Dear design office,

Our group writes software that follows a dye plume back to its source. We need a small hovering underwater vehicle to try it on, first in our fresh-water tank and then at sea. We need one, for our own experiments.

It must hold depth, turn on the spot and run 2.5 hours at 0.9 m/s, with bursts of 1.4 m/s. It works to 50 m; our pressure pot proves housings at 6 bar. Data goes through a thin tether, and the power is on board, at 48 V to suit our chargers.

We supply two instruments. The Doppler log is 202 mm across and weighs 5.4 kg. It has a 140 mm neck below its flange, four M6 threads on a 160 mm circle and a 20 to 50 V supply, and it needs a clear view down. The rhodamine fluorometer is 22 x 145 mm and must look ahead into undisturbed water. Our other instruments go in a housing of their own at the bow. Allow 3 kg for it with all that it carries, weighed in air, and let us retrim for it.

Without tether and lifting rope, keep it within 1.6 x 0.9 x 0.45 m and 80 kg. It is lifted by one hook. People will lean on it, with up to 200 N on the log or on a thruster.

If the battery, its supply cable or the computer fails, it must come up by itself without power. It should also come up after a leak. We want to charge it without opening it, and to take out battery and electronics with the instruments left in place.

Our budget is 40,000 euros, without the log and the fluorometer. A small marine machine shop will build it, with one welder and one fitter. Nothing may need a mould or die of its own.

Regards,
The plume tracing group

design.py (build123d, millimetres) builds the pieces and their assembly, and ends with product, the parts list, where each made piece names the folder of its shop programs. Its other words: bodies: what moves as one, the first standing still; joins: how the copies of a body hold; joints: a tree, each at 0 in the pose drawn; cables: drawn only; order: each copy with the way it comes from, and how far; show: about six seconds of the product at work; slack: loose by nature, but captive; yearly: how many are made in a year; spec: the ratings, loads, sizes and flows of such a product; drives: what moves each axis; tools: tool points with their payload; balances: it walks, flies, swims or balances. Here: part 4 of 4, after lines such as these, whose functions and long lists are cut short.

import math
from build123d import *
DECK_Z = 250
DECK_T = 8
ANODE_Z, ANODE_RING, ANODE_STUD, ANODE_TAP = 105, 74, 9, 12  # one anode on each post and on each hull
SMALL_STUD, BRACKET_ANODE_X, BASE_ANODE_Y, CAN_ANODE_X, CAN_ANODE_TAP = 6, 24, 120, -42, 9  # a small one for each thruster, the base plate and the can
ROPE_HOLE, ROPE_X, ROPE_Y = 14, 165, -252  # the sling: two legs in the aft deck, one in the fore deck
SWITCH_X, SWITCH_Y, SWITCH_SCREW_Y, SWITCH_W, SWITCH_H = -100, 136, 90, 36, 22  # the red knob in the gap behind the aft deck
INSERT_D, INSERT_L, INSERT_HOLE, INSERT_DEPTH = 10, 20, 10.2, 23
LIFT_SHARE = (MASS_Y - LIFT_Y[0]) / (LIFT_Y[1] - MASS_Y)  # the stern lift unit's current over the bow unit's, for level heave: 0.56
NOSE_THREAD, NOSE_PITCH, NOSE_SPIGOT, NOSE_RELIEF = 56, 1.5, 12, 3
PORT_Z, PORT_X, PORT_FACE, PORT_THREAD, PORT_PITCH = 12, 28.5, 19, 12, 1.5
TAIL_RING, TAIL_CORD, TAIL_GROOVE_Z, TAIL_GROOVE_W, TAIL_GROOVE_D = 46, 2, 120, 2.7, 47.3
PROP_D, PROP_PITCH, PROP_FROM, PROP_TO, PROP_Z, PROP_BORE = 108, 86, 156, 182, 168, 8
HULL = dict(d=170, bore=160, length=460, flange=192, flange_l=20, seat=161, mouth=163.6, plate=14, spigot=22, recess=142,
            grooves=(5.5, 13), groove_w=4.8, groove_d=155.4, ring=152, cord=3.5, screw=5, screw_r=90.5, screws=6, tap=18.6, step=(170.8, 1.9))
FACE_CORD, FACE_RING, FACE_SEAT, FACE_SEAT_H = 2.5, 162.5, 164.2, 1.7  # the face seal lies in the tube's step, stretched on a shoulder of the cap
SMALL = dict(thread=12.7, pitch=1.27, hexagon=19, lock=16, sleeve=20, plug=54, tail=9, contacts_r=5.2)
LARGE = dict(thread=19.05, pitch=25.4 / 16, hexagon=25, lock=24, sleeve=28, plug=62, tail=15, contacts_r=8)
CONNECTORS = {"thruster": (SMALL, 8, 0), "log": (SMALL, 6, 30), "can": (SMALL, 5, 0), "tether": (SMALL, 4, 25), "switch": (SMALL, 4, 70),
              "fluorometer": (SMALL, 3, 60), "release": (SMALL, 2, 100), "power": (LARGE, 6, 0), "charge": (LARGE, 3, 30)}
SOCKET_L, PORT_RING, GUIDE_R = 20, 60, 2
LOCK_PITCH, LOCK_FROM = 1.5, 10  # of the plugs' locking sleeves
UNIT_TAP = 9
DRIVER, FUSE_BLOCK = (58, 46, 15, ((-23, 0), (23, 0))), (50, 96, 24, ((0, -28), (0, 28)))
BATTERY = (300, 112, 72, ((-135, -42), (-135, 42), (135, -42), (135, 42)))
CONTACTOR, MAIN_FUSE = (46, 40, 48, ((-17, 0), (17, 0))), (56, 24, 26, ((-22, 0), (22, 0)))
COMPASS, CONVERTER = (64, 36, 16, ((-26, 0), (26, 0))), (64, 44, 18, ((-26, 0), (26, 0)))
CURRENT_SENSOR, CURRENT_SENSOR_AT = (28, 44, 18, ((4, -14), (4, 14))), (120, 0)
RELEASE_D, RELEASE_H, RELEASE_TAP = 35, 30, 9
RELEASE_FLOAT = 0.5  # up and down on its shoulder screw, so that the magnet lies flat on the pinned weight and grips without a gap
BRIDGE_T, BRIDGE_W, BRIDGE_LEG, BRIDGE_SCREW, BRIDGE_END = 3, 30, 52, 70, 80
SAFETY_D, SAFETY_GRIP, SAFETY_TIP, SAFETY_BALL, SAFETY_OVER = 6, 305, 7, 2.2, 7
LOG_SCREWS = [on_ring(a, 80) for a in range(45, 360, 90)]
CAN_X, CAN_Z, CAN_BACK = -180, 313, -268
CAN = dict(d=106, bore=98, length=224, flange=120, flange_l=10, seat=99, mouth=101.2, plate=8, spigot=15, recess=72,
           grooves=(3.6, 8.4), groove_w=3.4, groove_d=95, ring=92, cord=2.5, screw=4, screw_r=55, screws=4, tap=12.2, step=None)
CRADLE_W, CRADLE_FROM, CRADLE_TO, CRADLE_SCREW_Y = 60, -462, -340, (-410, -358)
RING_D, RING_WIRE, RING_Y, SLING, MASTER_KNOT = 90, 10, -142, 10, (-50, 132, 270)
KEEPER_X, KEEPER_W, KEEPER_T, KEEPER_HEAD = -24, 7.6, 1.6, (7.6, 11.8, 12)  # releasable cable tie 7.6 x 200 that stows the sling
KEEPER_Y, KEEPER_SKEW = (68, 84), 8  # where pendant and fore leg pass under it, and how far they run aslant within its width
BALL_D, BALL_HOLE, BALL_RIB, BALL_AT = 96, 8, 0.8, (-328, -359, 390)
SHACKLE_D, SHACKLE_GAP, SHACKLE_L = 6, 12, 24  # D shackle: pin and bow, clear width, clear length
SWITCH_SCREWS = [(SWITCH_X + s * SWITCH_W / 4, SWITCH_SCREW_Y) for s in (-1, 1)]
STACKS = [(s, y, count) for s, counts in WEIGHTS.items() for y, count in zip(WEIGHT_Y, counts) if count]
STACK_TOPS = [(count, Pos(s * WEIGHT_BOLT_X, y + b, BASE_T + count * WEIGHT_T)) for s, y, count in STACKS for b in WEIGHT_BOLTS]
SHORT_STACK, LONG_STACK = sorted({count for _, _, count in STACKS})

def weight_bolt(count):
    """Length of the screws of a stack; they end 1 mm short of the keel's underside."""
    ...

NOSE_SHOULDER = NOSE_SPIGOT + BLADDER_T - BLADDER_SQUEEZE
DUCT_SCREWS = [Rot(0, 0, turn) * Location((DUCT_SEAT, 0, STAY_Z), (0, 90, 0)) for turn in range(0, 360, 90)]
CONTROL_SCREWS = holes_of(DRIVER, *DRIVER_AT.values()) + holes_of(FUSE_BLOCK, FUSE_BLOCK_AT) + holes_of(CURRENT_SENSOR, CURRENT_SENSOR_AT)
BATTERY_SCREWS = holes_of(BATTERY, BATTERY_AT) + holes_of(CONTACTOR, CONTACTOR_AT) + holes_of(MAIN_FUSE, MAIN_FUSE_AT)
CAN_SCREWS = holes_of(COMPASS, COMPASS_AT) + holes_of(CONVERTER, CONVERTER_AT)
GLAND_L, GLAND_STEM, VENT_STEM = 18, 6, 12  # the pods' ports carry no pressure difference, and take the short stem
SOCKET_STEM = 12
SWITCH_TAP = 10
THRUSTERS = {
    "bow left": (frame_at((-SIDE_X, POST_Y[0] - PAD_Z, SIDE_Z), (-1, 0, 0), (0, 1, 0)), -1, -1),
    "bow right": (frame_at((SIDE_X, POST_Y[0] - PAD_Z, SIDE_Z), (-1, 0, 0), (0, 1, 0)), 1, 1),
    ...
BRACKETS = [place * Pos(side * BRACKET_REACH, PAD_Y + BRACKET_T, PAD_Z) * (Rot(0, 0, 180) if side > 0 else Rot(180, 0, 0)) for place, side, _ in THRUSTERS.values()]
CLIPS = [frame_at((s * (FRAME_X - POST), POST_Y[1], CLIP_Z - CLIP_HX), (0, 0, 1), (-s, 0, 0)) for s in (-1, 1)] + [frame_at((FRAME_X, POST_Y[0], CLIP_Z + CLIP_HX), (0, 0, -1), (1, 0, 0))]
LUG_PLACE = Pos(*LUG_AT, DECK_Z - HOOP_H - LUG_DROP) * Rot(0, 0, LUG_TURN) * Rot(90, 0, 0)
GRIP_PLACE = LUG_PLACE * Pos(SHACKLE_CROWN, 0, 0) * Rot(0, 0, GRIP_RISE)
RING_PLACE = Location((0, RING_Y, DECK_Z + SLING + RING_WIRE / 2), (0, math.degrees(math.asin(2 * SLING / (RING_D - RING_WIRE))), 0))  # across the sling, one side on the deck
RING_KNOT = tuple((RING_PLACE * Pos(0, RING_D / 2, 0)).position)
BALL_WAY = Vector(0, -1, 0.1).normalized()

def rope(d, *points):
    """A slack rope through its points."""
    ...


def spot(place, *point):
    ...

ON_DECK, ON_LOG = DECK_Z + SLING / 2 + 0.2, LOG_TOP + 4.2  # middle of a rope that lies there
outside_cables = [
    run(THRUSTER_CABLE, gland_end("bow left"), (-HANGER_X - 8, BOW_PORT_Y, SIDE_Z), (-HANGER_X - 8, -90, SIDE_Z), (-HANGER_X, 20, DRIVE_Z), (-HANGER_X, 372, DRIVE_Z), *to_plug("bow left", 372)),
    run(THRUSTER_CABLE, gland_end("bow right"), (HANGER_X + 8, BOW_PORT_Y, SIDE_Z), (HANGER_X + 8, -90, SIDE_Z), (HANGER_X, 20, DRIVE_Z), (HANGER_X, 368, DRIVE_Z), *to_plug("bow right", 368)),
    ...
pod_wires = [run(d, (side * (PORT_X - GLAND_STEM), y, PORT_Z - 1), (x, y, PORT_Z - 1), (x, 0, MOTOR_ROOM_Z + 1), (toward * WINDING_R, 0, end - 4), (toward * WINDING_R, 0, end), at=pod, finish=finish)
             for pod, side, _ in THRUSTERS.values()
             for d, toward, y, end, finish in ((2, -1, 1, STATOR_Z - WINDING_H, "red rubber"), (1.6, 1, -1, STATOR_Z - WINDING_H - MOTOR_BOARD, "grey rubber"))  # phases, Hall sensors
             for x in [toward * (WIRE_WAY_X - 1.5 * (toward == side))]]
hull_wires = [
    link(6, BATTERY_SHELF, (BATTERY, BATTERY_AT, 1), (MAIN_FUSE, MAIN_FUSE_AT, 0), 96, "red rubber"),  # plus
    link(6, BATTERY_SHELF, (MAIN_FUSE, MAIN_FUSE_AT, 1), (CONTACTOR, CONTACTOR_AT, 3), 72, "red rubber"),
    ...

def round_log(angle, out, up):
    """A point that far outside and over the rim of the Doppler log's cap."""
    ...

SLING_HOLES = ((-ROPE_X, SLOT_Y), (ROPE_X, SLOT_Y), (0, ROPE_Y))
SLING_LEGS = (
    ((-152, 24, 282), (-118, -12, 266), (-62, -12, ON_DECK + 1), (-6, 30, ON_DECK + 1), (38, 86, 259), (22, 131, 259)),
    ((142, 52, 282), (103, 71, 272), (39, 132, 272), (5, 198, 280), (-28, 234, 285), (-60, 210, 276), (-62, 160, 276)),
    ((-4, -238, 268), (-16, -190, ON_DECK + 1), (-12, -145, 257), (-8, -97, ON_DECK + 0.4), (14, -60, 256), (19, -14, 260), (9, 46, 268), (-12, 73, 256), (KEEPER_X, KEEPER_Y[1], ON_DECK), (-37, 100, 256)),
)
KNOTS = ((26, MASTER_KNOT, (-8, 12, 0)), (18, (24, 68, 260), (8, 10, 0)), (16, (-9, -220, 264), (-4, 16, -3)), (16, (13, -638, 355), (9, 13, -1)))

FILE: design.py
ropes = [
    *[rope(2 * SLING, (x, y, DECK_Z - DECK_T - 2 * SLING), (x, y, DECK_Z - DECK_T - 1)) for x, y in SLING_HOLES],  # stopper knots
    *[rope(12, *[tuple(Vector(BALL_AT) + BALL_WAY * s * (BALL_D / 2 + k)) for k in (1, 10)]) for s in (-1, 1)],  # whippings beside the ball float
    *[rope(d, *[tuple(Vector(at) + Vector(half) * s) for s in (-1, 1)]) for d, at, half in KNOTS],
    *[rope(SLING, (*hole, 232), (*hole, 254), *leg, MASTER_KNOT) for hole, leg in zip(SLING_HOLES, SLING_LEGS)],
    rope(SLING, MASTER_KNOT, (-44, 94, 256), (KEEPER_X, KEEPER_Y[0], ON_DECK), (-15, 56, 256), (-3, 30, 267), (8, -18, 262), (4, -66, 266), RING_KNOT),
    rope(SLING, MASTER_KNOT, (-74, 112, 262), (-114, 110, 258), (-130, 144, 258), (-100, 174, 257), (-74, 166, 260)),  # the knot's tail
    rope(8, (6, ROPE_Y - 6, ON_DECK + 1), (24, -268, 266), (56, -296, 268), (86, -335, 267), (82, -414, 268), (82, -490, 284), (92, -595, 310), (104, -660, 328), (98, -705, ON_LOG + 1), (80, -752, ON_LOG),
         round_log(308, -14, 4.6), round_log(304, 2, 3), round_log(302, 5.5, -8), round_log(297, 4, -22), *[round_log(a, -5.5, -27) for a in (285, 270, 255, 240)], round_log(228, 4, -22), round_log(226, 5.5, -8), round_log(225, 2, 3), round_log(223, -14, 4.6),
         (-34, -726, ON_LOG + 2), (-24, -696, 342), (4, -652, 356), (22, -626, 352)),
    rope(8, (-8, ROPE_Y - 4, ON_DECK + 1), (-55, -268, 266), (-98, -286, 261), (-98, -400, 256), (-98, -500, 280), (-88, -585, 305), (-62, -622, 332), (-10, -632, 340), (40, -628, 346), (72, -618, 340), (78, -580, 324), (76, -500, 296), (76, -420, 272)),
    rope(8, (22, -626, 352), (-22, -640, 338), (-62, -656, ON_LOG)),
]


# ================================================================ order of assembly
def copies(name, *numbers):
    """copies("Nut", 3, 6): Nut-3 to Nut-6."""
    return [f"{name}-{k}" for k in range(numbers[0], numbers[-1] + 1)]


def each(name, k, count):
    """The copies of the k-th of several like units, with count copies each."""
    return copies(name, (k - 1) * count + 1, k * count)


def way(place, *direction):
    return [round(v, 3) + 0.0 for v in (place * Pos(*direction)).position - place.position]


def put(what, direction=None, travel=30, **more):
    return {"put": [what] if isinstance(what, str) else what, **({"from": list(direction), "travel": travel} if direction else {}), **more}


def group(name, *steps):
    return {"group": name, "steps": list(steps)}


ABOVE, BELOW, AHEAD, ASTERN = (0, 0, 1), (0, 0, -1), (0, -1, 0), (0, 1, 0)
HANDS = [hand for _, _, hand in THRUSTERS.values()]
PROPELLERS = [f"{'Right' if hand > 0 else 'Left'}-hand propeller-{HANDS[:k + 1].count(hand)}" for k, hand in enumerate(HANDS)]
NOSES = copies("Long nose", 1, 4) + copies("Short nose", 1, 2)
NOZZLES = [*copies("Nozzle", 1, 4), "Open nozzle-1", "Nozzle-5"]
BRACKET_BOLT_NAMES = [each("Post bolt", k, 2) for k in (1, 2, 3, 4)] + [each("Upstand bolt", k, 2) for k in (1, 2)]


def thruster_steps(k):
    """Built on the bench, and filled with oil under vacuum to the bladder's half stroke before the oil plug goes in. The oil is not drawn"""
    name, (pod, side, _) = list(THRUSTERS.items())[k - 1]
    back, front = way(pod, 0, 0, 1), way(pod, 0, 0, -1)
    first, second = [[f"Thrust inner ring-{n}", f"Thrust outer ring-{n}"] for n in (2 * k - 1, 2 * k)]
    return [
        group(f"{name} rotor", put(f"Shaft-{k}"), put(f"Motor rotor-{k}", front, 50), put([f"Bearing inner ring-{k}", f"Bearing outer ring-{k}"], front, 12)),
        group(f"{name} tail", put(f"Tail cap-{k}"), put(second, front, 25), put(first, front, 20), put(f"Bore circlip-{k}", front, 10), put(f"Tail O-ring-{k}", front, 10),
              put(f"@{name} rotor", front, 80), put(f"Shaft circlip-{k}", back, 65), put([f"Seal seat-{k}", f"Shaft seal-{k}"], back, 55),
              put(f"Seal washer-{k}", back, 40), put(f"Drive pin-{k}", way(pod, 1, 0, 0), 25)),
        group(f"{name} thruster", put(f"Motor housing-{k}"), put(f"Cable gland-{k}", way(pod, side, 0, 0), 12),
              put([f"Motor stack-{k}", f"Motor windings-{k}", f"Motor leads-{k}"], back, 55), put(f"@{name} tail", back, 70),
              put(each("Tail screw", k, 4), back, 15), put(f"Bladder-{k}", front, 20), put(NOSES[k - 1], front, 20), put(f"Oil plug-{k}", way(pod, -side, 0, 0), 12),
              put(f"Nozzle spider-{k}", back, 60), put(each("Nozzle washer", k, 4), back, 10), put(each("Nozzle screw", k, 4), back, 15),
              put(PROPELLERS[k - 1], back, 45), put(f"Wave washer-{k}", back, 15), put(f"Propeller washer-{k}", back, 15), put(f"Propeller nut-{k}", back, 15),
              put(NOZZLES[k - 1], back, 60), *[put(screw, way(pod * place, 0, 0, 1), 20) for screw, place in zip(each("Duct screw", k, 4), DUCT_SCREWS)]),
    ]


def mount_steps(k):
    name, place = list(THRUSTERS)[k - 1], BRACKETS[k - 1]
    return [put(f"Thruster bracket-{k}", way(place, 1, 0, 0)), put(BRACKET_BOLT_NAMES[k - 1], way(place, 1, 0, 0), 45), put(each("Bracket nut", k, 2), way(place, -1, 0, 0), 12),
            put(f"Small anode-{k}", way(place, 0, 1, 0), 10), put(f"@{name} thruster", way(place, 0, 1, 0), 70), put(each("Pod screw", k, 2), way(place, 0, -1, 0), 20)]


def seal_steps(k, inward):
    """The three O-rings of hull cap k."""
    return [put(f"Face O-ring-{k}", inward), *[put(ring, inward) for ring in each("Hull O-ring", k, 2)]]


def hull_steps(k):
    return [group(f"blind cap {k}", put(f"Blind cap-{k}"), *seal_steps(k + 2, ASTERN), put(f"Anode-{k + 4}", AHEAD, 12)),
            group(f"hull {k}", put(f"Hull tube-{k}"), put(f"@blind cap {k}", AHEAD), put(each("Hull screw", k + 2, 6), AHEAD))]


def disc_steps(k):
    return [put(f"Tray disc-{k}", AHEAD), put(each("Disc screw", k, 2), AHEAD), put(each("Disc nut", k, 2), ASTERN, 12), put(f"Leak probe-{k}", BELOW), put(f"Probe screw-{k}", AHEAD)]


def clip_steps(k):
    place = CLIPS[k - 1]
    return [put([f"Clip band-{k}", f"Clip liner-{k}"], way(place, 0, 0, 1), 15), put(f"Clip bolt-{k}", path=[way(place, 0, 0, 55), [0, 0, 100]]), put(f"Clip nut-{k}", way(place, 0, 0, -1), 12)]


LOG = ["Log head-1", "Log barrel-1", "Log cap-1", "Log anodes-1", "Log bolts-1", "Log fittings-1"]
UNIT_SCREWS = [len(CONTROL_SCREWS), len(CONTROL_SCREWS + BATTERY_SCREWS), len(CONTROL_SCREWS + BATTERY_SCREWS + CAN_SCREWS)]  # the last on each tray
WEIGHT_BOLT_NAMES = [name for length, stack in (("Long", LONG_STACK), ("Short", SHORT_STACK)) for name in copies(f"{length} weight bolt", 1, [count for count, _ in STACK_TOPS].count(stack))]
SIGNALS = ("Log", "Release", "Tether", "Can")  # the control cap's other sockets
# Cables and ropes are no steps: clips and grommets close round them, and ring and ball float go on with them
order = [
    put("Fore deck-1"), put("Hoop-1", (-1, 0, 0)), put("Aft deck-1", (1, 0, 0)), put("Hoop-2", (1, 0, 0)),
    put(copies("Hoop sleeve", 1, 3), (-1, 0, 0), 45), put(copies("Hoop sleeve", 4, 6), (1, 0, 0), 45), put(copies("Post", 1, 4), BELOW, 90), put(copies("Keel rail", 1, 2), BELOW),
    put("Tether lug-1", BELOW),
    *[step for k in (1, 2, 3) for step in clip_steps(k)],
    group("left float", put("Bow float left-1"), put(copies("Insert", 1, 2), ABOVE)), put("@left float", path=[[33, 0, 0], [0, 0, -200]]),
    group("right float", put("Bow float right-1"), put(copies("Insert", 3, 4), ABOVE)), put("@right float", path=[[-33, 0, 0], [0, 0, -200]]),
    group("deck float", put("Deck float-1"), put(copies("Insert", 5, 12), ABOVE)), put("@deck float", BELOW, 250),
    *[step for k in (1, 2) for step in (group(f"hanger {k}", put(f"Cable hanger-{k}"), put(each("Insert", k + 9, 2), ABOVE)), put(f"@hanger {k}", BELOW))],
    put(["Magnetic switch-1", "Switch knob-1"], ASTERN, 40), put(copies("Deck screw", 1, 18), ABOVE), put("Deck grommet-1", ABOVE), put(copies("Anode", 1, 2), (1, 0, 0), 12), put(copies("Anode", 3, 4), (-1, 0, 0), 12),
    put("Log boom-1", ABOVE), put(copies("Boom bolt", 1, 4), ABOVE, 35), put(copies("Boom washer", 1, 4), BELOW), put(copies("Boom nut", 1, 4), BELOW),
    *[step for k in range(1, 7) for step in thruster_steps(k)],
    *[step for k in range(1, 5) for step in mount_steps(k)],

    *hull_steps(1), *hull_steps(2),
    group("keel", put("Base plate-1"), put("Deck grommet-2", ASTERN, 12), put("Small anode-7", ABOVE), *[put(name, ABOVE) for name in copies("Trim weight", 1, sum(count for _, _, count in STACKS))],
          put(copies("Weight washer", 1, len(STACK_TOPS)), ABOVE), put(WEIGHT_BOLT_NAMES, ABOVE, 60), *mount_steps(5),
          group("release", put("Release bridge-1"), put("Release magnet-1", BELOW), put("Magnet screw-1", ABOVE)), put("@release", ABOVE), put(copies("Bridge screw", 1, 2), ABOVE),
          put(["Pin guide-1", "Pin seat-1"], ABOVE), put(copies("Guide screw", 1, 4), ABOVE),
          put(copies("Saddle", 1, 4), ABOVE), put("@hull 1", ABOVE, 200), put("@hull 2", ABOVE, 200),
          *[step for k in range(1, 5) for step in (group(f"strap {k}", put(f"Hull strap-{k}"), put(f"Strap liner-{k}", BELOW, 140)), put(f"@strap {k}", ABOVE, 150))],
          put(copies("Saddle bolt", 1, 8), BELOW, 75), put(copies("Saddle nut", 1, 8), ABOVE, 15)),
    put("@keel", BELOW, 270), put(copies("Rail bolt", 1, 8), BELOW, 40), *[put(each("Rail nut", k, 4), path=[[0, 0, 12], [s * 200, 0, 0]]) for k, s in ((1, -1), (2, 1))],

    # The trays go in like drawers. For service, only the stern float, the stern upstand and the plugs come off again
    group("control insert", put("Control cap-1"), *seal_steps(1, AHEAD), *[put(name, ASTERN) for name in ("Power socket-1", *copies("Bulkhead connector", 1, 6), *[f"{kind} socket-1" for kind in SIGNALS])],
          put("Leak probe-3", AHEAD), group("control tray", put("Control tray-1"), put(copies("Standoff", 1, 8), BELOW, 12)), put("@control tray", AHEAD),
          put(copies("Tray screw", 1, 2), path=[[0, -30, 0], [0, 0, -120]]), *disc_steps(1), put("Fan-1", ABOVE, 60), put(copies("Fan screw", 1, 4), AHEAD, 35), put(copies("Fan nut", 1, 4), ASTERN, 12),
          put(copies("Motor driver", 1, 6), BELOW), put(["Fuse block-1", "Current sensor-1"], BELOW), put(copies("Unit screw", 1, UNIT_SCREWS[0]), ABOVE, 12),
          put("Interface board-1", ABOVE), put("Computer-1", ABOVE), put(copies("Board screw", 1, 8), ABOVE, 12)),
    group("battery insert", put("Battery cap-1"), *seal_steps(2, AHEAD), put(["Power socket-2", "Charge socket-1", "Switch socket-1", "Relief valve-1"], ASTERN), put("Leak probe-4", AHEAD),
          put("Battery tray-1", AHEAD), put(copies("Tray screw", 3, 6), path=[[0, -30, 0], [0, 0, 120]]), *disc_steps(2), put(["Battery-1", "Contactor-1", "Main fuse-1"], ABOVE, 90),
          put(copies("Unit screw", UNIT_SCREWS[0] + 1, UNIT_SCREWS[1]), BELOW, 12)),
    put("@control insert", ASTERN, 760), put("@battery insert", ASTERN, 760), put(copies("Hull screw", 1, 12), ASTERN), put(copies("Vent plug", 1, 2), ASTERN, 15),
    put([*copies("Cable plug", 1, 6), *copies("Power plug", 1, 2), *[f"{kind} plug-1" for kind in (*SIGNALS, "Switch", "Dummy")]], ASTERN, 14),
    group("stern lift", put("Stern upstand-1"), put("Upstand grommet-1", AHEAD, 12), *mount_steps(6)), put("@stern lift", ASTERN, 280), put(copies("Foot screw", 1, 4), ABOVE, 15),
    group("stern float", put("Stern float-1"), put(copies("Insert", 13, 15), (-1, 0, 0)), put(copies("Insert", 16, 18), (1, 0, 0))), put("@stern float", ABOVE, 200),
    put([f"Float shim-{k}" for k in (1, 2, 4, 5)], ABOVE), put(["Float shim-3", "Float shim-6"], BELOW), put(copies("Hoop screw", 1, 3), (-1, 0, 0), 65), put(copies("Hoop screw", 4, 6), (1, 0, 0), 65),

    put("Lift guard-1", ABOVE), put(copies("Guard screw", 1, 2), ABOVE), put(LOG, ABOVE, 80), put(copies("Log screw", 1, 4), BELOW), put("Trim float-1", ABOVE), put("Float band-1", in_place="opened"),
    group("can rear", put("Can rear cap-1"), *[put(ring, AHEAD) for ring in copies("Can O-ring", 1, 2)], put(["Can socket-2", "Small anode-8"], ASTERN), put("Leak probe-5", AHEAD), put("Can tray-1", AHEAD),
          put(copies("Can tray screw", 1, 2), AHEAD, 10), put(["Compass-1", "Analogue input module-1"], ABOVE), put(copies("Unit screw", UNIT_SCREWS[1] + 1, UNIT_SCREWS[2]), BELOW, 12)),
    group("can front", put("Can front cap-1"), *[put(ring, ASTERN) for ring in copies("Can O-ring", 3, 4)], put(["Fluorometer socket-1", "Depth sensor-1"], AHEAD)),
    group("can", put("Can tube-1"), put("@can rear", ASTERN, 220), put(copies("Can screw", 1, 4), ASTERN), put("@can front", AHEAD), put(copies("Can screw", 5, 8), AHEAD), put("Vent plug-3", ASTERN, 15)),
    put("Can cradle-1", ABOVE), put(copies("Cradle screw", 1, 2), ABOVE), put("@can", ABOVE), put("Sensor rest-1", ABOVE), put("Fluorometer-1", (1, 0, 1)), put(copies("Can band", 1, 2), in_place="opened"),
    put("Can plug-2", ASTERN, 14), put("Fluorometer plug-1", AHEAD, 14), put("Lifting ring-1", ABOVE), put("Ball float-1", ABOVE), put("Tether plug-2", AHEAD),
    put("Shackle-1", way(LUG_PLACE, 1, -1, 0)), put("Shackle pin-1", way(LUG_PLACE, 0, 0, 1)), put("Tether grip-1", in_place="tied"), put("Sling keeper-1", in_place="tied"),
    put("Drop weight-1", BELOW, 60), put(["Safety pin-1", "Safety pin handle-1"], (-1, 0, 0), SAFETY_GRIP + 15),
]


# ================================================================ product
def made(folder, material, finish, **more):
    return {"folder": folder, "material": material, "finish": finish, **more}


def bought(name, material, finish, grams, **more):
    return {"bought": name, "material": material, "finish": finish, "grams": grams, **more}


def fastener(name):
    return {"bought": name, "material": "stainless steel 316", "finish": "stainless steel"}


def thread(male, d, pitch, start, end):
    return {"male": male, "d": d, "pitch": pitch, "from": list(start), "to": list(end)}


def stem(d, pitch, length):
    return [thread(True, d, pitch, (0, 0, 0), (0, 0, -length))]


def socket(kind):
    shell = CONNECTORS[kind][0]
    return bought(f"subsea bulkhead connector {STEM_NAMES[shell['thread']]} with O-ring, keyed for {kind}, {CONTACTS[kind]}", STAINLESS, "stainless steel", 45 if shell is SMALL else 100,
                  threads=stem(shell["thread"], shell["pitch"], SOCKET_STEM) + [thread(True, shell["lock"], LOCK_PITCH, (0, 0, LOCK_FROM), (0, 0, SOCKET_L))])


def plug(kind, what="in-line plug"):
    shell = CONNECTORS[kind][0]
    return bought(f"subsea {what} with locking sleeve, keyed for {kind}, {CONTACTS[kind]}", ACETAL, "black plastic", 25 if shell is SMALL else 55,
                  threads=[thread(False, shell["lock"], LOCK_PITCH, (0, 0, LOCK_FROM), (0, 0, SOCKET_L))])


def unit(name, size, case, finish, grams):
    return bought(name, case, finish, grams, threads=[thread(False, 3, 0.5, (x, y, 0), (x, y, UNIT_TAP)) for x, y in size[3]])


def o_ring(bore, cord):
    return {"bought": f"ORING {bore}x{cord}", "material": "rubber NBR", "finish": "black rubber"}


YELLOW, BLACK, BRIGHT = "#f4e410 paint", "black anodised aluminium", "anodised aluminium"
ALLOY, SECTION, SHEET, STAINLESS, ACETAL = "aluminium 6061-T6", "aluminium 6063-T6", "aluminium 5052-H32", "stainless steel 316", "acetal (POM)"
MOTOR = "frameless torque motor 50 x 14, bore 26, 0.42 N m, Hall sensors"
DOPPLER_LOG = "Doppler velocity log 1200 kHz, four beams at 30 degrees, 20 to 50 V 8 W"
P_CLIP = "P-clip 7 mm, band 12 wide, rubber-lined stainless steel, M5"
FACE_SEAL = "mechanical face seal 8 x 20 x 11 with seat 26 x 5.5, carbon on ceramic, NBR bellows, 316 spring, 6 bar"
SAFETY_PIN = f"ball lock pin {SAFETY_D} x {SAFETY_GRIP}, T handle, stainless, 16 kN double shear"
SWITCH = "subsea magnetic switch with pull-out knob, two reed contacts 100 V 1 A, moulded lead"
STEM_NAMES = {SMALL["thread"]: "1/2-20 UNF", LARGE["thread"]: "3/4-16 UNF"}
CONTACTS = {**{kind: f"{count} contacts, 300 V 13 A each" for kind, (_, count, _) in CONNECTORS.items()}, "power": "2 contacts of 60 A and 4 of 5 A, 300 V"}
SHACKLE_THREAD = [(0, 0, -SHACKLE_GAP / 2), (0, 0, -SHACKLE_GAP / 2 - SHACKLE_D)]
NOSE_THREADS = [thread(False, NOSE_THREAD, NOSE_PITCH, (0, 0, 0), (0, 0, NOSE_RELIEF - NOSE_SHOULDER))]
# Held fast and without its guards, a thruster takes its motor's rated torque at 2000 rpm and gives about 40 N; its peak torque would give 110 N
SPEED, PEAK_THRUST = 3000 * 6, 110  # degrees a second, as the drivers limit it; newtons

joins = [
    # TIG fillets
    *[[f"Hoop-{k}", other, "weld"] for k in (1, 2) for other in ("Fore deck-1", "Aft deck-1", *each("Post", k, 2), *each("Hoop sleeve", k, 3))],
    *[[f"Keel rail-{k}", post, "weld"] for k in (1, 2) for post in each("Post", k, 2)],
    ["Tether lug-1", "Hoop-1", "weld"],
    # Epoxy, set with the screws in place
    *[[name, block, "glue"] for block, first, last in (("Bow float left-1", 1, 2), ("Bow float right-1", 3, 4), ("Deck float-1", 5, 12), ("Stern float-1", 13, 18),
                                                     ("Cable hanger-1", 19, 20), ("Cable hanger-2", 21, 22)) for name in copies("Insert", first, last)],
    # Stator and rotor are bonded against their shoulders with an oil-proof retaining compound
    *[join for k in range(1, 7) for join in (
        [f"Motor stack-{k}", f"Motor housing-{k}", "glue"], [f"Motor rotor-{k}", f"Shaft-{k}", "glue"],
        *[[ring, f"Shaft-{k}", "press"] for ring in (f"Bearing inner ring-{k}", *each("Thrust inner ring", k, 2))],
        [f"Seal seat-{k}", f"Tail cap-{k}", "press"], [f"Shaft seal-{k}", f"Shaft-{k}", "press"],
        [f"Bore circlip-{k}", f"Tail cap-{k}", "snap"], [f"Shaft circlip-{k}", f"Shaft-{k}", "snap"])],
    *[[name, "Control tray-1", "press"] for name in copies("Standoff", 1, 8)],  # self-clinching
    *[[f"Strap liner-{k}", f"Hull strap-{k}", "glue"] for k in range(1, 5)],
    ["Leak probe-3", "Control cap-1", "glue"], ["Leak probe-4", "Battery cap-1", "glue"], ["Leak probe-5", "Can rear cap-1", "glue"], ["Sensor rest-1", "Can tube-1", "glue"],
    ["Drop weight-1", "Release magnet-1", "magnet"], ["Safety pin-1", "Pin seat-1", "snap"], ["Sling keeper-1", "Aft deck-1", "tie"],
    ["Shackle pin-1", "Tether lug-1", "linked"], ["Tether grip-1", "Shackle-1", "tie"],
    *[[band, held, "clamp"] for band in copies("Can band", 1, 2) for held in ("Can tube-1", "Fluorometer-1", "Can cradle-1")],
    ["Float band-1", "Trim float-1", "clamp"], ["Float band-1", "Log boom-1", "clamp"],
]

ON_SHAFT = ("Shaft", "Motor rotor", "Bearing inner ring", "Shaft circlip", "Shaft seal", "Seal washer", "Drive pin", "Wave washer", "Propeller washer", "Propeller nut")

product = {
    "name": "Plume-tracing underwater vehicle",
    "yearly": 1,
    "balances": True,
    "pieces": {
        "Hoop": made("hoop", SECTION, YELLOW),
        "Hoop sleeve": made("hoop_sleeve", SECTION, YELLOW),
        "Post": made("post", SECTION, YELLOW),
        "Keel rail": made("keel_rail", SECTION, YELLOW),
        "Fore deck": made("fore_deck", SHEET, YELLOW),
        "Aft deck": made("aft_deck", SHEET, YELLOW),
        "Tether lug": made("tether_lug", SHEET, YELLOW),
        "Base plate": made("base_plate", SHEET, "black paint"),
        "Stern upstand": made("stern_upstand", STAINLESS, "black paint"),
        "Cable hanger": made("cable_hanger", "PA12", "black plastic"),
        "Trim weight": made("trim_weight", STAINLESS, "stainless steel"),
        "Drop weight": made("drop_weight", "mild steel S235", "black paint"),
        "Release bridge": made("release_bridge", SHEET, "black paint"),
        "Pin guide": made("pin_guide", "PA12", "black plastic"),
        "Pin seat": made("pin_seat", STAINLESS, "stainless steel"),
        "Bow float left": made("bow_float_left", "foam", YELLOW),
        "Bow float right": made("bow_float_right", "foam", YELLOW),
        "Deck float": made("deck_float", "foam", YELLOW),
        "Stern float": made("stern_float", "foam", YELLOW),
        "Trim float": made("trim_float", "foam", "white paint"),

        "Motor housing": made("motor_housing", ALLOY, YELLOW, threads=[thread(True, NOSE_THREAD, NOSE_PITCH, (0, 0, -NOSE_SPIGOT), (0, 0, -NOSE_RELIEF))]),
        "Long nose": made("long_nose", ALLOY, YELLOW, threads=NOSE_THREADS),
        "Short nose": made("short_nose", ALLOY, YELLOW, threads=NOSE_THREADS),
        "Tail cap": made("tail_cap", ALLOY, BLACK),
        "Shaft": made("shaft", STAINLESS, "stainless steel"),
        "Right-hand propeller": made("propeller_right", "PA12", "black plastic"),
        "Left-hand propeller": made("propeller_left", "PA12", "black plastic"),
        "Nozzle": made("nozzle", "PA12", "black plastic"),
        "Open nozzle": made("open_nozzle", "PA12", "black plastic"),
        "Nozzle spider": made("nozzle_spider", "PA12", "black plastic"),
        "Lift guard": made("lift_guard", "PA12", "#f4e410 plastic"),
        "Thruster bracket": made("thruster_bracket", SECTION, BRIGHT),
        "Hull tube": made("hull_tube", ALLOY, BLACK),
        "Blind cap": made("blind_cap", ALLOY, BLACK),
        "Control cap": made("control_cap", ALLOY, BLACK),
        "Battery cap": made("battery_cap", ALLOY, BLACK),
        "Saddle": made("saddle", "HDPE", "black plastic"),
        "Hull strap": made("hull_strap", STAINLESS, "black paint"),
        "Control tray": made("control_tray", SHEET, "aluminium"),
        "Battery tray": made("battery_tray", SHEET, "aluminium"),
        "Tray disc": made("tray_disc", ACETAL, "white plastic"),
        "Interface board": made("interface_board", "FR4", "green"),
        "Log boom": made("log_boom", ALLOY, YELLOW),
        "Can cradle": made("can_cradle", "PA12", "black plastic"),
        "Sensor rest": made("sensor_rest", "PA12", "black plastic"),
        "Can tube": made("can_tube", ALLOY, BRIGHT),
        "Can rear cap": made("can_rear_cap", ALLOY, BRIGHT),
        "Can front cap": made("can_front_cap", ALLOY, BRIGHT),
        "Can tray": made("can_tray", SHEET, "aluminium"),

        "Motor stack": bought(MOTOR, "laminated silicon steel", "steel", 69.3),
        "Motor windings": bought(MOTOR, "copper, potted", "copper", 43),
        "Motor rotor": bought(MOTOR, "steel ring with neodymium magnets", "nickel", 48.8),
        "Motor leads": bought(MOTOR, "copper wire in ptfe, glass-epoxy board", "green", 1.94),
        "Bearing inner ring": {"bought": "BEARING 608"},
        "Bearing outer ring": {"bought": "BEARING 608"},
        "Thrust inner ring": {"bought": "BEARING 6900"},
        "Thrust outer ring": {"bought": "BEARING 6900"},
        "Seal seat": bought(FACE_SEAL, "rubber NBR cup with a lapped ring", "black rubber", 6),
        "Shaft seal": bought(FACE_SEAL, "rubber NBR bellows with a carbon ring", "black rubber", 7),
        "Bore circlip": bought("bore circlip DIN 472 22 x 1, groove 23 x 1.1", "spring steel", "blackened spring steel", 1),
        "Shaft circlip": bought("shaft circlip DIN 471 10 x 1, groove 9.6 x 1.1", "spring steel", "blackened spring steel", 0.4, flexible=True),
        "Bladder": bought("rolling diaphragm 44 mm, top hat, NBR", "rubber NBR", "black rubber", 5.6),
        "Cable gland": bought("subsea cable gland M12 x 1.5 with O-ring, cable 6.5 mm", STAINLESS, "stainless steel", 20, threads=stem(PORT_THREAD, PORT_PITCH, GLAND_STEM)),
        "Oil plug": bought("sealing screw plug M12 x 1.5 with captive O-ring", STAINLESS, YELLOW, 8, threads=stem(PORT_THREAD, PORT_PITCH, GLAND_STEM)),
        "Vent plug": bought("sealing screw plug M12 x 1.5 with captive O-ring", STAINLESS, "stainless steel", 13, threads=stem(PORT_THREAD, PORT_PITCH, VENT_STEM)),
        "Tail O-ring": o_ring(TAIL_RING, TAIL_CORD),
        "Hull O-ring": o_ring(HULL["ring"], HULL["cord"]),
        "Face O-ring": o_ring(FACE_RING, FACE_CORD),
        "Can O-ring": o_ring(CAN["ring"], CAN["cord"]),
        "Bulkhead connector": socket("thruster"),
        "Cable plug": plug("thruster"),
        **{f"{kind.title()} socket": socket(kind) for kind in CONNECTORS if kind != "thruster"},
        **{f"{kind.title()} plug": plug(kind) for kind in CONNECTORS if kind not in ("thruster", "charge")},
        "Dummy plug": plug("charge", "dummy plug"),
        "Relief valve": bought("subsea pressure relief valve 3/4-16 UNF with O-ring, opens at 0.35 bar, 15 l/s", STAINLESS, "stainless steel", 85, threads=stem(LARGE["thread"], LARGE["pitch"], SOCKET_STEM)),
        "Magnetic switch": bought(SWITCH, ACETAL, "black plastic", 80, threads=[thread(False, 6, 1, *[(x - SWITCH_X, y - SWITCH_Y, z) for z in (0, -SWITCH_TAP)]) for x, y in SWITCH_SCREWS]),
        "Switch knob": bought(SWITCH, ACETAL, "#8a1c1c plastic", 20),
        "Release magnet": bought("subsea electric holding magnet 35 x 30, energise to hold, 200 N while fed with 12 V 3.5 W, under 5 N when dead, moulded lead", "steel, nickel-plated and potted", "nickel", 200,
                                 threads=[thread(False, 5, 0.8, (0, 0, 0), (0, 0, -RELEASE_TAP))]),
        "Magnet screw": bought(f"shoulder screw 6 x {BRIDGE_T + 2 * RELEASE_FLOAT:g}, M5, A4", STAINLESS, "stainless steel", 5, threads=stem(5, 0.8, RELEASE_TAP - 1)),
        "Safety pin": bought(SAFETY_PIN, STAINLESS, "stainless steel", 72),
        "Safety pin handle": bought(SAFETY_PIN, "PA6", "red plastic", 5),
        "Sling keeper": bought("releasable cable tie 7.6 x 200, UV-stabilised nylon, 220 N", "PA6", "black plastic", 3),
        "Depth sensor": bought("depth sensor 0 to 10 bar, 1/2-20 UNF with O-ring, 12 V, output 0 to 5 V", STAINLESS, "stainless steel", 80, threads=stem(SMALL["thread"], SMALL["pitch"], SOCKET_STEM)),
        "Fluorometer": bought("submersible rhodamine fluorometer 22 x 145, 12 V 0.3 W, 0 to 10 ug/l as 0 to 5 V", ACETAL, "black plastic", 160),
        "Compass": unit("attitude and compass module, 12 V, RS-485", COMPASS, "aluminium", "orange paint", 50),
        "Analogue input module": unit("analogue input module, 8 x 16 bit at 10 Hz, 12 V, RS-485", CONVERTER, "ABS", "blue plastic", 60),
        "Computer": bought("PC/104 computer card, 5 V 10 W, with Ethernet and four serial ports", "FR4", "green", 150),
        "Motor driver": unit("brushless servo drive 60 V, 6 A, 15 A peak, Hall inputs", DRIVER, "aluminium", "dark blue paint", 60),
        "Fuse block": unit("fuse block 58 V 60 A with negative bus, six 15 A blade fuses", FUSE_BLOCK, "PBT-GF30", "black plastic", 130),
        "Current sensor": unit("Hall current sensor 75 A, 5 V, output 0 to 5 V", CURRENT_SENSOR, "PBT-GF30", "blue plastic", 35),
        "Fan": bought("fan 50 x 15, 12 V 1.5 W, 25 m3/h", "PBT-GF30", "black plastic", 26),
        "Battery": unit("lithium-ion battery pack 13S7P, 48 V 22 Ah, in a case, with 60 A protection board, thermistor and on/off input", BATTERY, "aluminium", "blue paint", 5200),
        "Contactor": unit("contactor 60 V 80 A with precharge, normally open, coil 12 V 2 W with suppressor diode", CONTACTOR, "PBT-GF30", "black plastic", 180),
        "Main fuse": unit("fuse holder, three ways, with 58 V fuses of 60 A, 3 A and 10 A", MAIN_FUSE, "PBT-GF30", "black plastic", 45),
        "Leak probe": bought("leak probe, two contacts, 5 V", "ABS", "green plastic", 2, threads=[thread(False, 3, 0.5, (0, 0, 0), (0, 0, 6))]),
        "Log head": bought(DOPPLER_LOG, "aluminium", "#6e1a1e paint", 2300, threads=[thread(False, 6, 1, (x, y, 0), (x, y, 12)) for x, y in LOG_SCREWS]),
        "Log barrel": bought(DOPPLER_LOG, "aluminium", "black paint", 1500),
        "Log cap": bought(DOPPLER_LOG, "aluminium", "#c8282a paint", 1500),
        "Log anodes": bought(DOPPLER_LOG, "zinc", "zinc", 27),
        "Log bolts": bought(DOPPLER_LOG, STAINLESS, "stainless steel", 11),
        "Log fittings": bought(DOPPLER_LOG, ACETAL, "black plastic", 40),
        "Strap liner": bought("self-adhesive rubber strip 26 x 2, CR", "rubber CR", "black rubber", 19),
        "Upstand grommet": bought("slit grommet for a 22 mm hole in 5 mm plate, bore 12, EPDM", "rubber EPDM", "black rubber", 3),
        "Deck grommet": bought("slit grommet for a 22 mm hole in 8 mm plate, bore 12, EPDM", "rubber EPDM", "black rubber", 4),
        "Clip band": bought(P_CLIP, STAINLESS, "stainless steel", 4.7),
        "Clip liner": bought(P_CLIP, "rubber EPDM", "black rubber", 0.8),
        "Can band": bought("worm-drive band clamp 12 mm, 120 to 140 mm, A4", STAINLESS, "stainless steel", 38, flexible=True),
        "Float band": bought("worm-drive band clamp 12 mm, 140 to 160 mm, A4", STAINLESS, "stainless steel", 44, flexible=True),
        "Insert": bought("bonding insert M6 x 20, knurled, A4", STAINLESS, "stainless steel", 8, threads=[thread(False, 6, 1, (0, 0, 0), (0, 0, -INSERT_L))]),
        "Anode": bought("zinc button anode 24 x 12 with M6 stud", "zinc", "zinc", 35, threads=stem(6, 1, ANODE_STUD)),
        "Small anode": bought("zinc button anode 20 x 10 with M5 stud", "zinc", "zinc", 19, threads=stem(5, 0.8, SMALL_STUD)),
        "Shackle": bought("D shackle 6 mm, A4, 2.5 kN: bow", STAINLESS, "stainless steel", 20, threads=[thread(False, SHACKLE_D, 1, *SHACKLE_THREAD)]),
        "Shackle pin": bought("D shackle 6 mm, A4, 2.5 kN: screw pin", STAINLESS, "stainless steel", 7, threads=[thread(True, SHACKLE_D, 1, *SHACKLE_THREAD)]),
        "Tether grip": bought("lace-up cable grip with offset eye, aramid braid, for 6 to 8 mm cable, 2 kN", "aramid cord", "black fabric", 8),
        "Float shim": bought("nylon shim washer 6.4 x 18 x 2", "PA6", "white plastic", 0.5),
        "Weight washer": bought("thick washer DIN 7349 M6, A4", STAINLESS, "stainless steel", 4.6),
        "Propeller washer": bought("large washer ISO 7093 M5, A4", STAINLESS, "stainless steel", 1.5),
        "Lifting ring": bought("welded ring 10 x 70, A4", STAINLESS, "stainless steel", 157),
        "Ball float": bought("net float, ball 96 mm with centre hole", "PVC", "#f0dcc0 plastic", 90),
        "Standoff": {"bought": "STANDOFF M3x10"},
        "Drive pin": fastener("ISO2338 3x24"),
        "Seal washer": fastener("ISO7089 M8"),
        "Wave washer": fastener("DIN137 M8"),
        "Nozzle washer": fastener("ISO7089 M3"),
        "Boom washer": fastener("ISO7089 M6"),
        **{name: fastener("ISO10511 M4") for name in ("Disc nut", "Fan nut")},
        **{name: fastener("ISO7040 M5") for name in ("Rail nut", "Clip nut", "Propeller nut")},
        **{name: fastener("ISO7040 M6") for name in ("Bracket nut", "Saddle nut", "Boom nut")},
        **{name: fastener(size) for name, size in {
            "Nozzle screw": "ISO4762 M3x10", "Tail screw": "ISO4762 M3x12", "Probe screw": "ISO4762 M3x12", "Duct screw": "TAPPING 2.9x16",
            "Tray screw": "ISO4762 M4x10", "Disc screw": "ISO4762 M4x16", "Can screw": "ISO4762 M4x18", "Fan screw": "ISO4762 M4x30",
            "Bridge screw": "ISO4762 M5x10", "Guide screw": "ISO4762 M5x18", "Foot screw": "ISO4762 M5x12", "Cradle screw": "ISO4762 M5x12", "Hull screw": "ISO4762 M5x30", "Clip bolt": "ISO4762 M5x35",
            "Log screw": "ISO4762 M6x20", "Upstand bolt": "ISO4762 M6x25", "Post bolt": "ISO4762 M6x40",
            "Short weight bolt": f"ISO4762 M6x{weight_bolt(SHORT_STACK)}", "Long weight bolt": f"ISO4762 M6x{weight_bolt(LONG_STACK)}",
            "Board screw": "ISO7380 M3x6", "Can tray screw": "ISO7380 M3x6", "Unit screw": "ISO7380 M3x10", "Guard screw": "ISO7380 M4x12", "Deck screw": "ISO7380 M6x16", "Hoop screw": "ISO7380 M6x60",
            "Pod screw": "ISO10642 M5x14", "Rail bolt": "ISO10642 M5x40", "Boom bolt": "ISO10642 M6x30", "Saddle bolt": "ISO10642 M6x70"}.items()},
    },
    "bodies": {"vehicle": [], **{f"{name} propeller": [PROPELLERS[k - 1], *each("Thrust inner ring", k, 2), *[f"{piece}-{k}" for piece in ON_SHAFT]] for k, name in enumerate(THRUSTERS, 1)},
               "lifting ring": ["Lifting ring-1"]},
    "joins": joins,
    "joints": [{"name": name, "type": "hinge", "on": "vehicle", "moves": f"{name} propeller", "at": list(spot(pod, 0, 0, PROP_Z)), "axis": way(pod, 0, 0, 1)} for name, (pod, _, _) in THRUSTERS.items()]
    + [{"name": "ring on sling", "type": "ball", "slack": True, "on": "vehicle", "moves": "lifting ring", "at": list(RING_KNOT), "axis": way(RING_PLACE, 0, 0, 1)}],  # a knot
    "drives": [{"joint": name, "by": [f"Motor stack-{k}", f"Motor rotor-{k}"], "rated": 0.42, "peak": 1.2, "speed": SPEED, "brake": False} for k, name in enumerate(THRUSTERS, 1)],
    "tools": [{"on": "Can cradle-1", "at": [CAN_X, (CRADLE_FROM + CRADLE_TO) / 2, CAN_Z], "payload_kg": 3}],  # the sensor can with all that it carries, weighed in air
    # Supply: battery 48 V (54.6 full), 22 Ah. The magnetic switch's first contact closes the pack's on/off input; with the knob out, all is dead. Three fuses follow the pack:
    #   Drive rail: 48 V, 15 A rated, 46 A with all six at 3000 rpm; 60 A fuse, normally open contactor, the 12 mm cable (6 mm2 a pole, on 60 A contacts), current sensor,
    #     fuse block. Over 50 A the board lowers all set-points.
    #   Hotel rail: 48 V, 1 A; 3 A fuse, one small contact of that cable, to the interface board, which makes 24 V 0.4 A, 12 V 1.2 A and 5 V 2.5 A.
    #   Charging: 54.6 V, 6 A; 10 A fuse, to a socket that the dummy plug shuts in the water. Gas from a failing cell leaves by the relief valve.
    # Each of the six motors (4.4 A, 12.6 A peak) and its Hall sensors: 15 A fuse, own driver, own bulkhead connector, 6.4 mm cable, gland.
    # Drivers: set-point and enable from the board's microcontroller, and a fault line back. The computer commands it by RS-232, through a transceiver.
    # Stop: the contactor's coil (fused 12 V) is fed through the switch's second contact and two transistors in series, one held by the microcontroller and one by a
    #   watchdog of its own. The red knob, a stop command on the tether, or a second's silence from either computer drops it, and the vehicle floats up.
    #   The diode on the coil itself keeps the reed contact from arcing.
    # Release: the electromagnet (fused 12 V, 0.3 A, 4 mm cable) holds the drop weight only while it is fed, through two more transistors in series, the microcontroller's and
    #   the watchdog's. A flat or tripped pack, a blown fuse, a cut cable, a dead board or the red knob drops it; so does a wet probe, or ten minutes' silence of the computer.
    #   Out of the water the safety pin carries the weight: it is pulled once the vehicle floats, and goes back before it is hoisted or switched off.
    # Leak: five probes on three inputs (each hull, and the can). The weight goes, which leaves 2.9 kg of buoyancy without any power, and the board climbs: the bow lift unit
    #   at its driver's 6 A, the stern one at LIFT_SHARE of that, trimmed by the compass's pitch, which the board reads itself on the RS-485 bus. Both run astern for this, and
    #   give 28 + 16 = 44 N: 50 m in about two minutes. That answers a leak or a flooded can (1.6 l); a hull that fills (6.3 or 8.5 l) sinks the vehicle.
    # Doppler log: 24 V from a fused converter of its own, and RS-232, 7 mm cable. Sensor can: fused 12 V, RS-485 and its probe, 4 mm cable; its input module reads fluorometer and depth sensor.
    # Computer: 5 V and serial lines from the board. Fan: 12 V from the board. Tether: Ethernet only
    "cables": outside_cables + pod_wires + hull_wires + ropes,
    "order": order,
    "show": [
        {"move": {"bow lift": -720, "stern lift": round(720 * math.sqrt(LIFT_SHARE), -1)}, "seconds": 1.2, "steady": True},
        {"move": {"bow left": 1080, "bow right": -1080, "stern left": -1080, "stern right": 1080}, "seconds": 1.6, "steady": True},
        {"move": {"bow left": 360, "bow right": -1800, "stern left": -360, "stern right": 1800}, "seconds": 1.1, "steady": True},
        {"move": {"bow left": 1080, "bow right": -1080, "stern left": -1080, "stern right": 1080}, "seconds": 1.1, "steady": True},
        {"move": {"bow left": 720, "bow right": -720, "stern left": -720, "stern right": 720, "bow lift": 0, "stern lift": 0}, "seconds": 1.2, "steady": True},
    ],
    # The fan drives the control hull's air over cards and drivers and along the wall, so that 35 W at most leave them about 20 K over the water.
    "spec": {"grams": 69000, "volts": 48, "watts": 750, "ip": 68,
             "loads": [{"on": "Motor housing-2", "newtons": PEAK_THRUST, "way": list(AHEAD)}, *[{"on": f"Motor housing-{k}", "newtons": PEAK_THRUST, "way": list(BELOW)} for k in (5, 6)],
                       {"on": "Log cap-1", "newtons": 200, "way": list(BELOW)}, {"on": "Nozzle-4", "newtons": 200, "way": list(BELOW)},
                       {"on": "Drop weight-1", "newtons": 250, "way": list(BELOW)},  # a knock of 10 g, on the safety pin
                       {"on": "Tether lug-1", "newtons": 4 * PEAK_THRUST, "way": way(GRIP_PLACE, 1, 0, 0)},
                       {"on": "Fore deck-1", "newtons": 460, "way": list(ABOVE), "at": [0, ROPE_Y, DECK_Z - DECK_T]},  # the sling's fore leg, hoisted at 2 g
                       {"in": "Hull tube-1", "bar": 6}, {"in": "Can tube-1", "bar": 6}]},  # the sea presses from outside
}
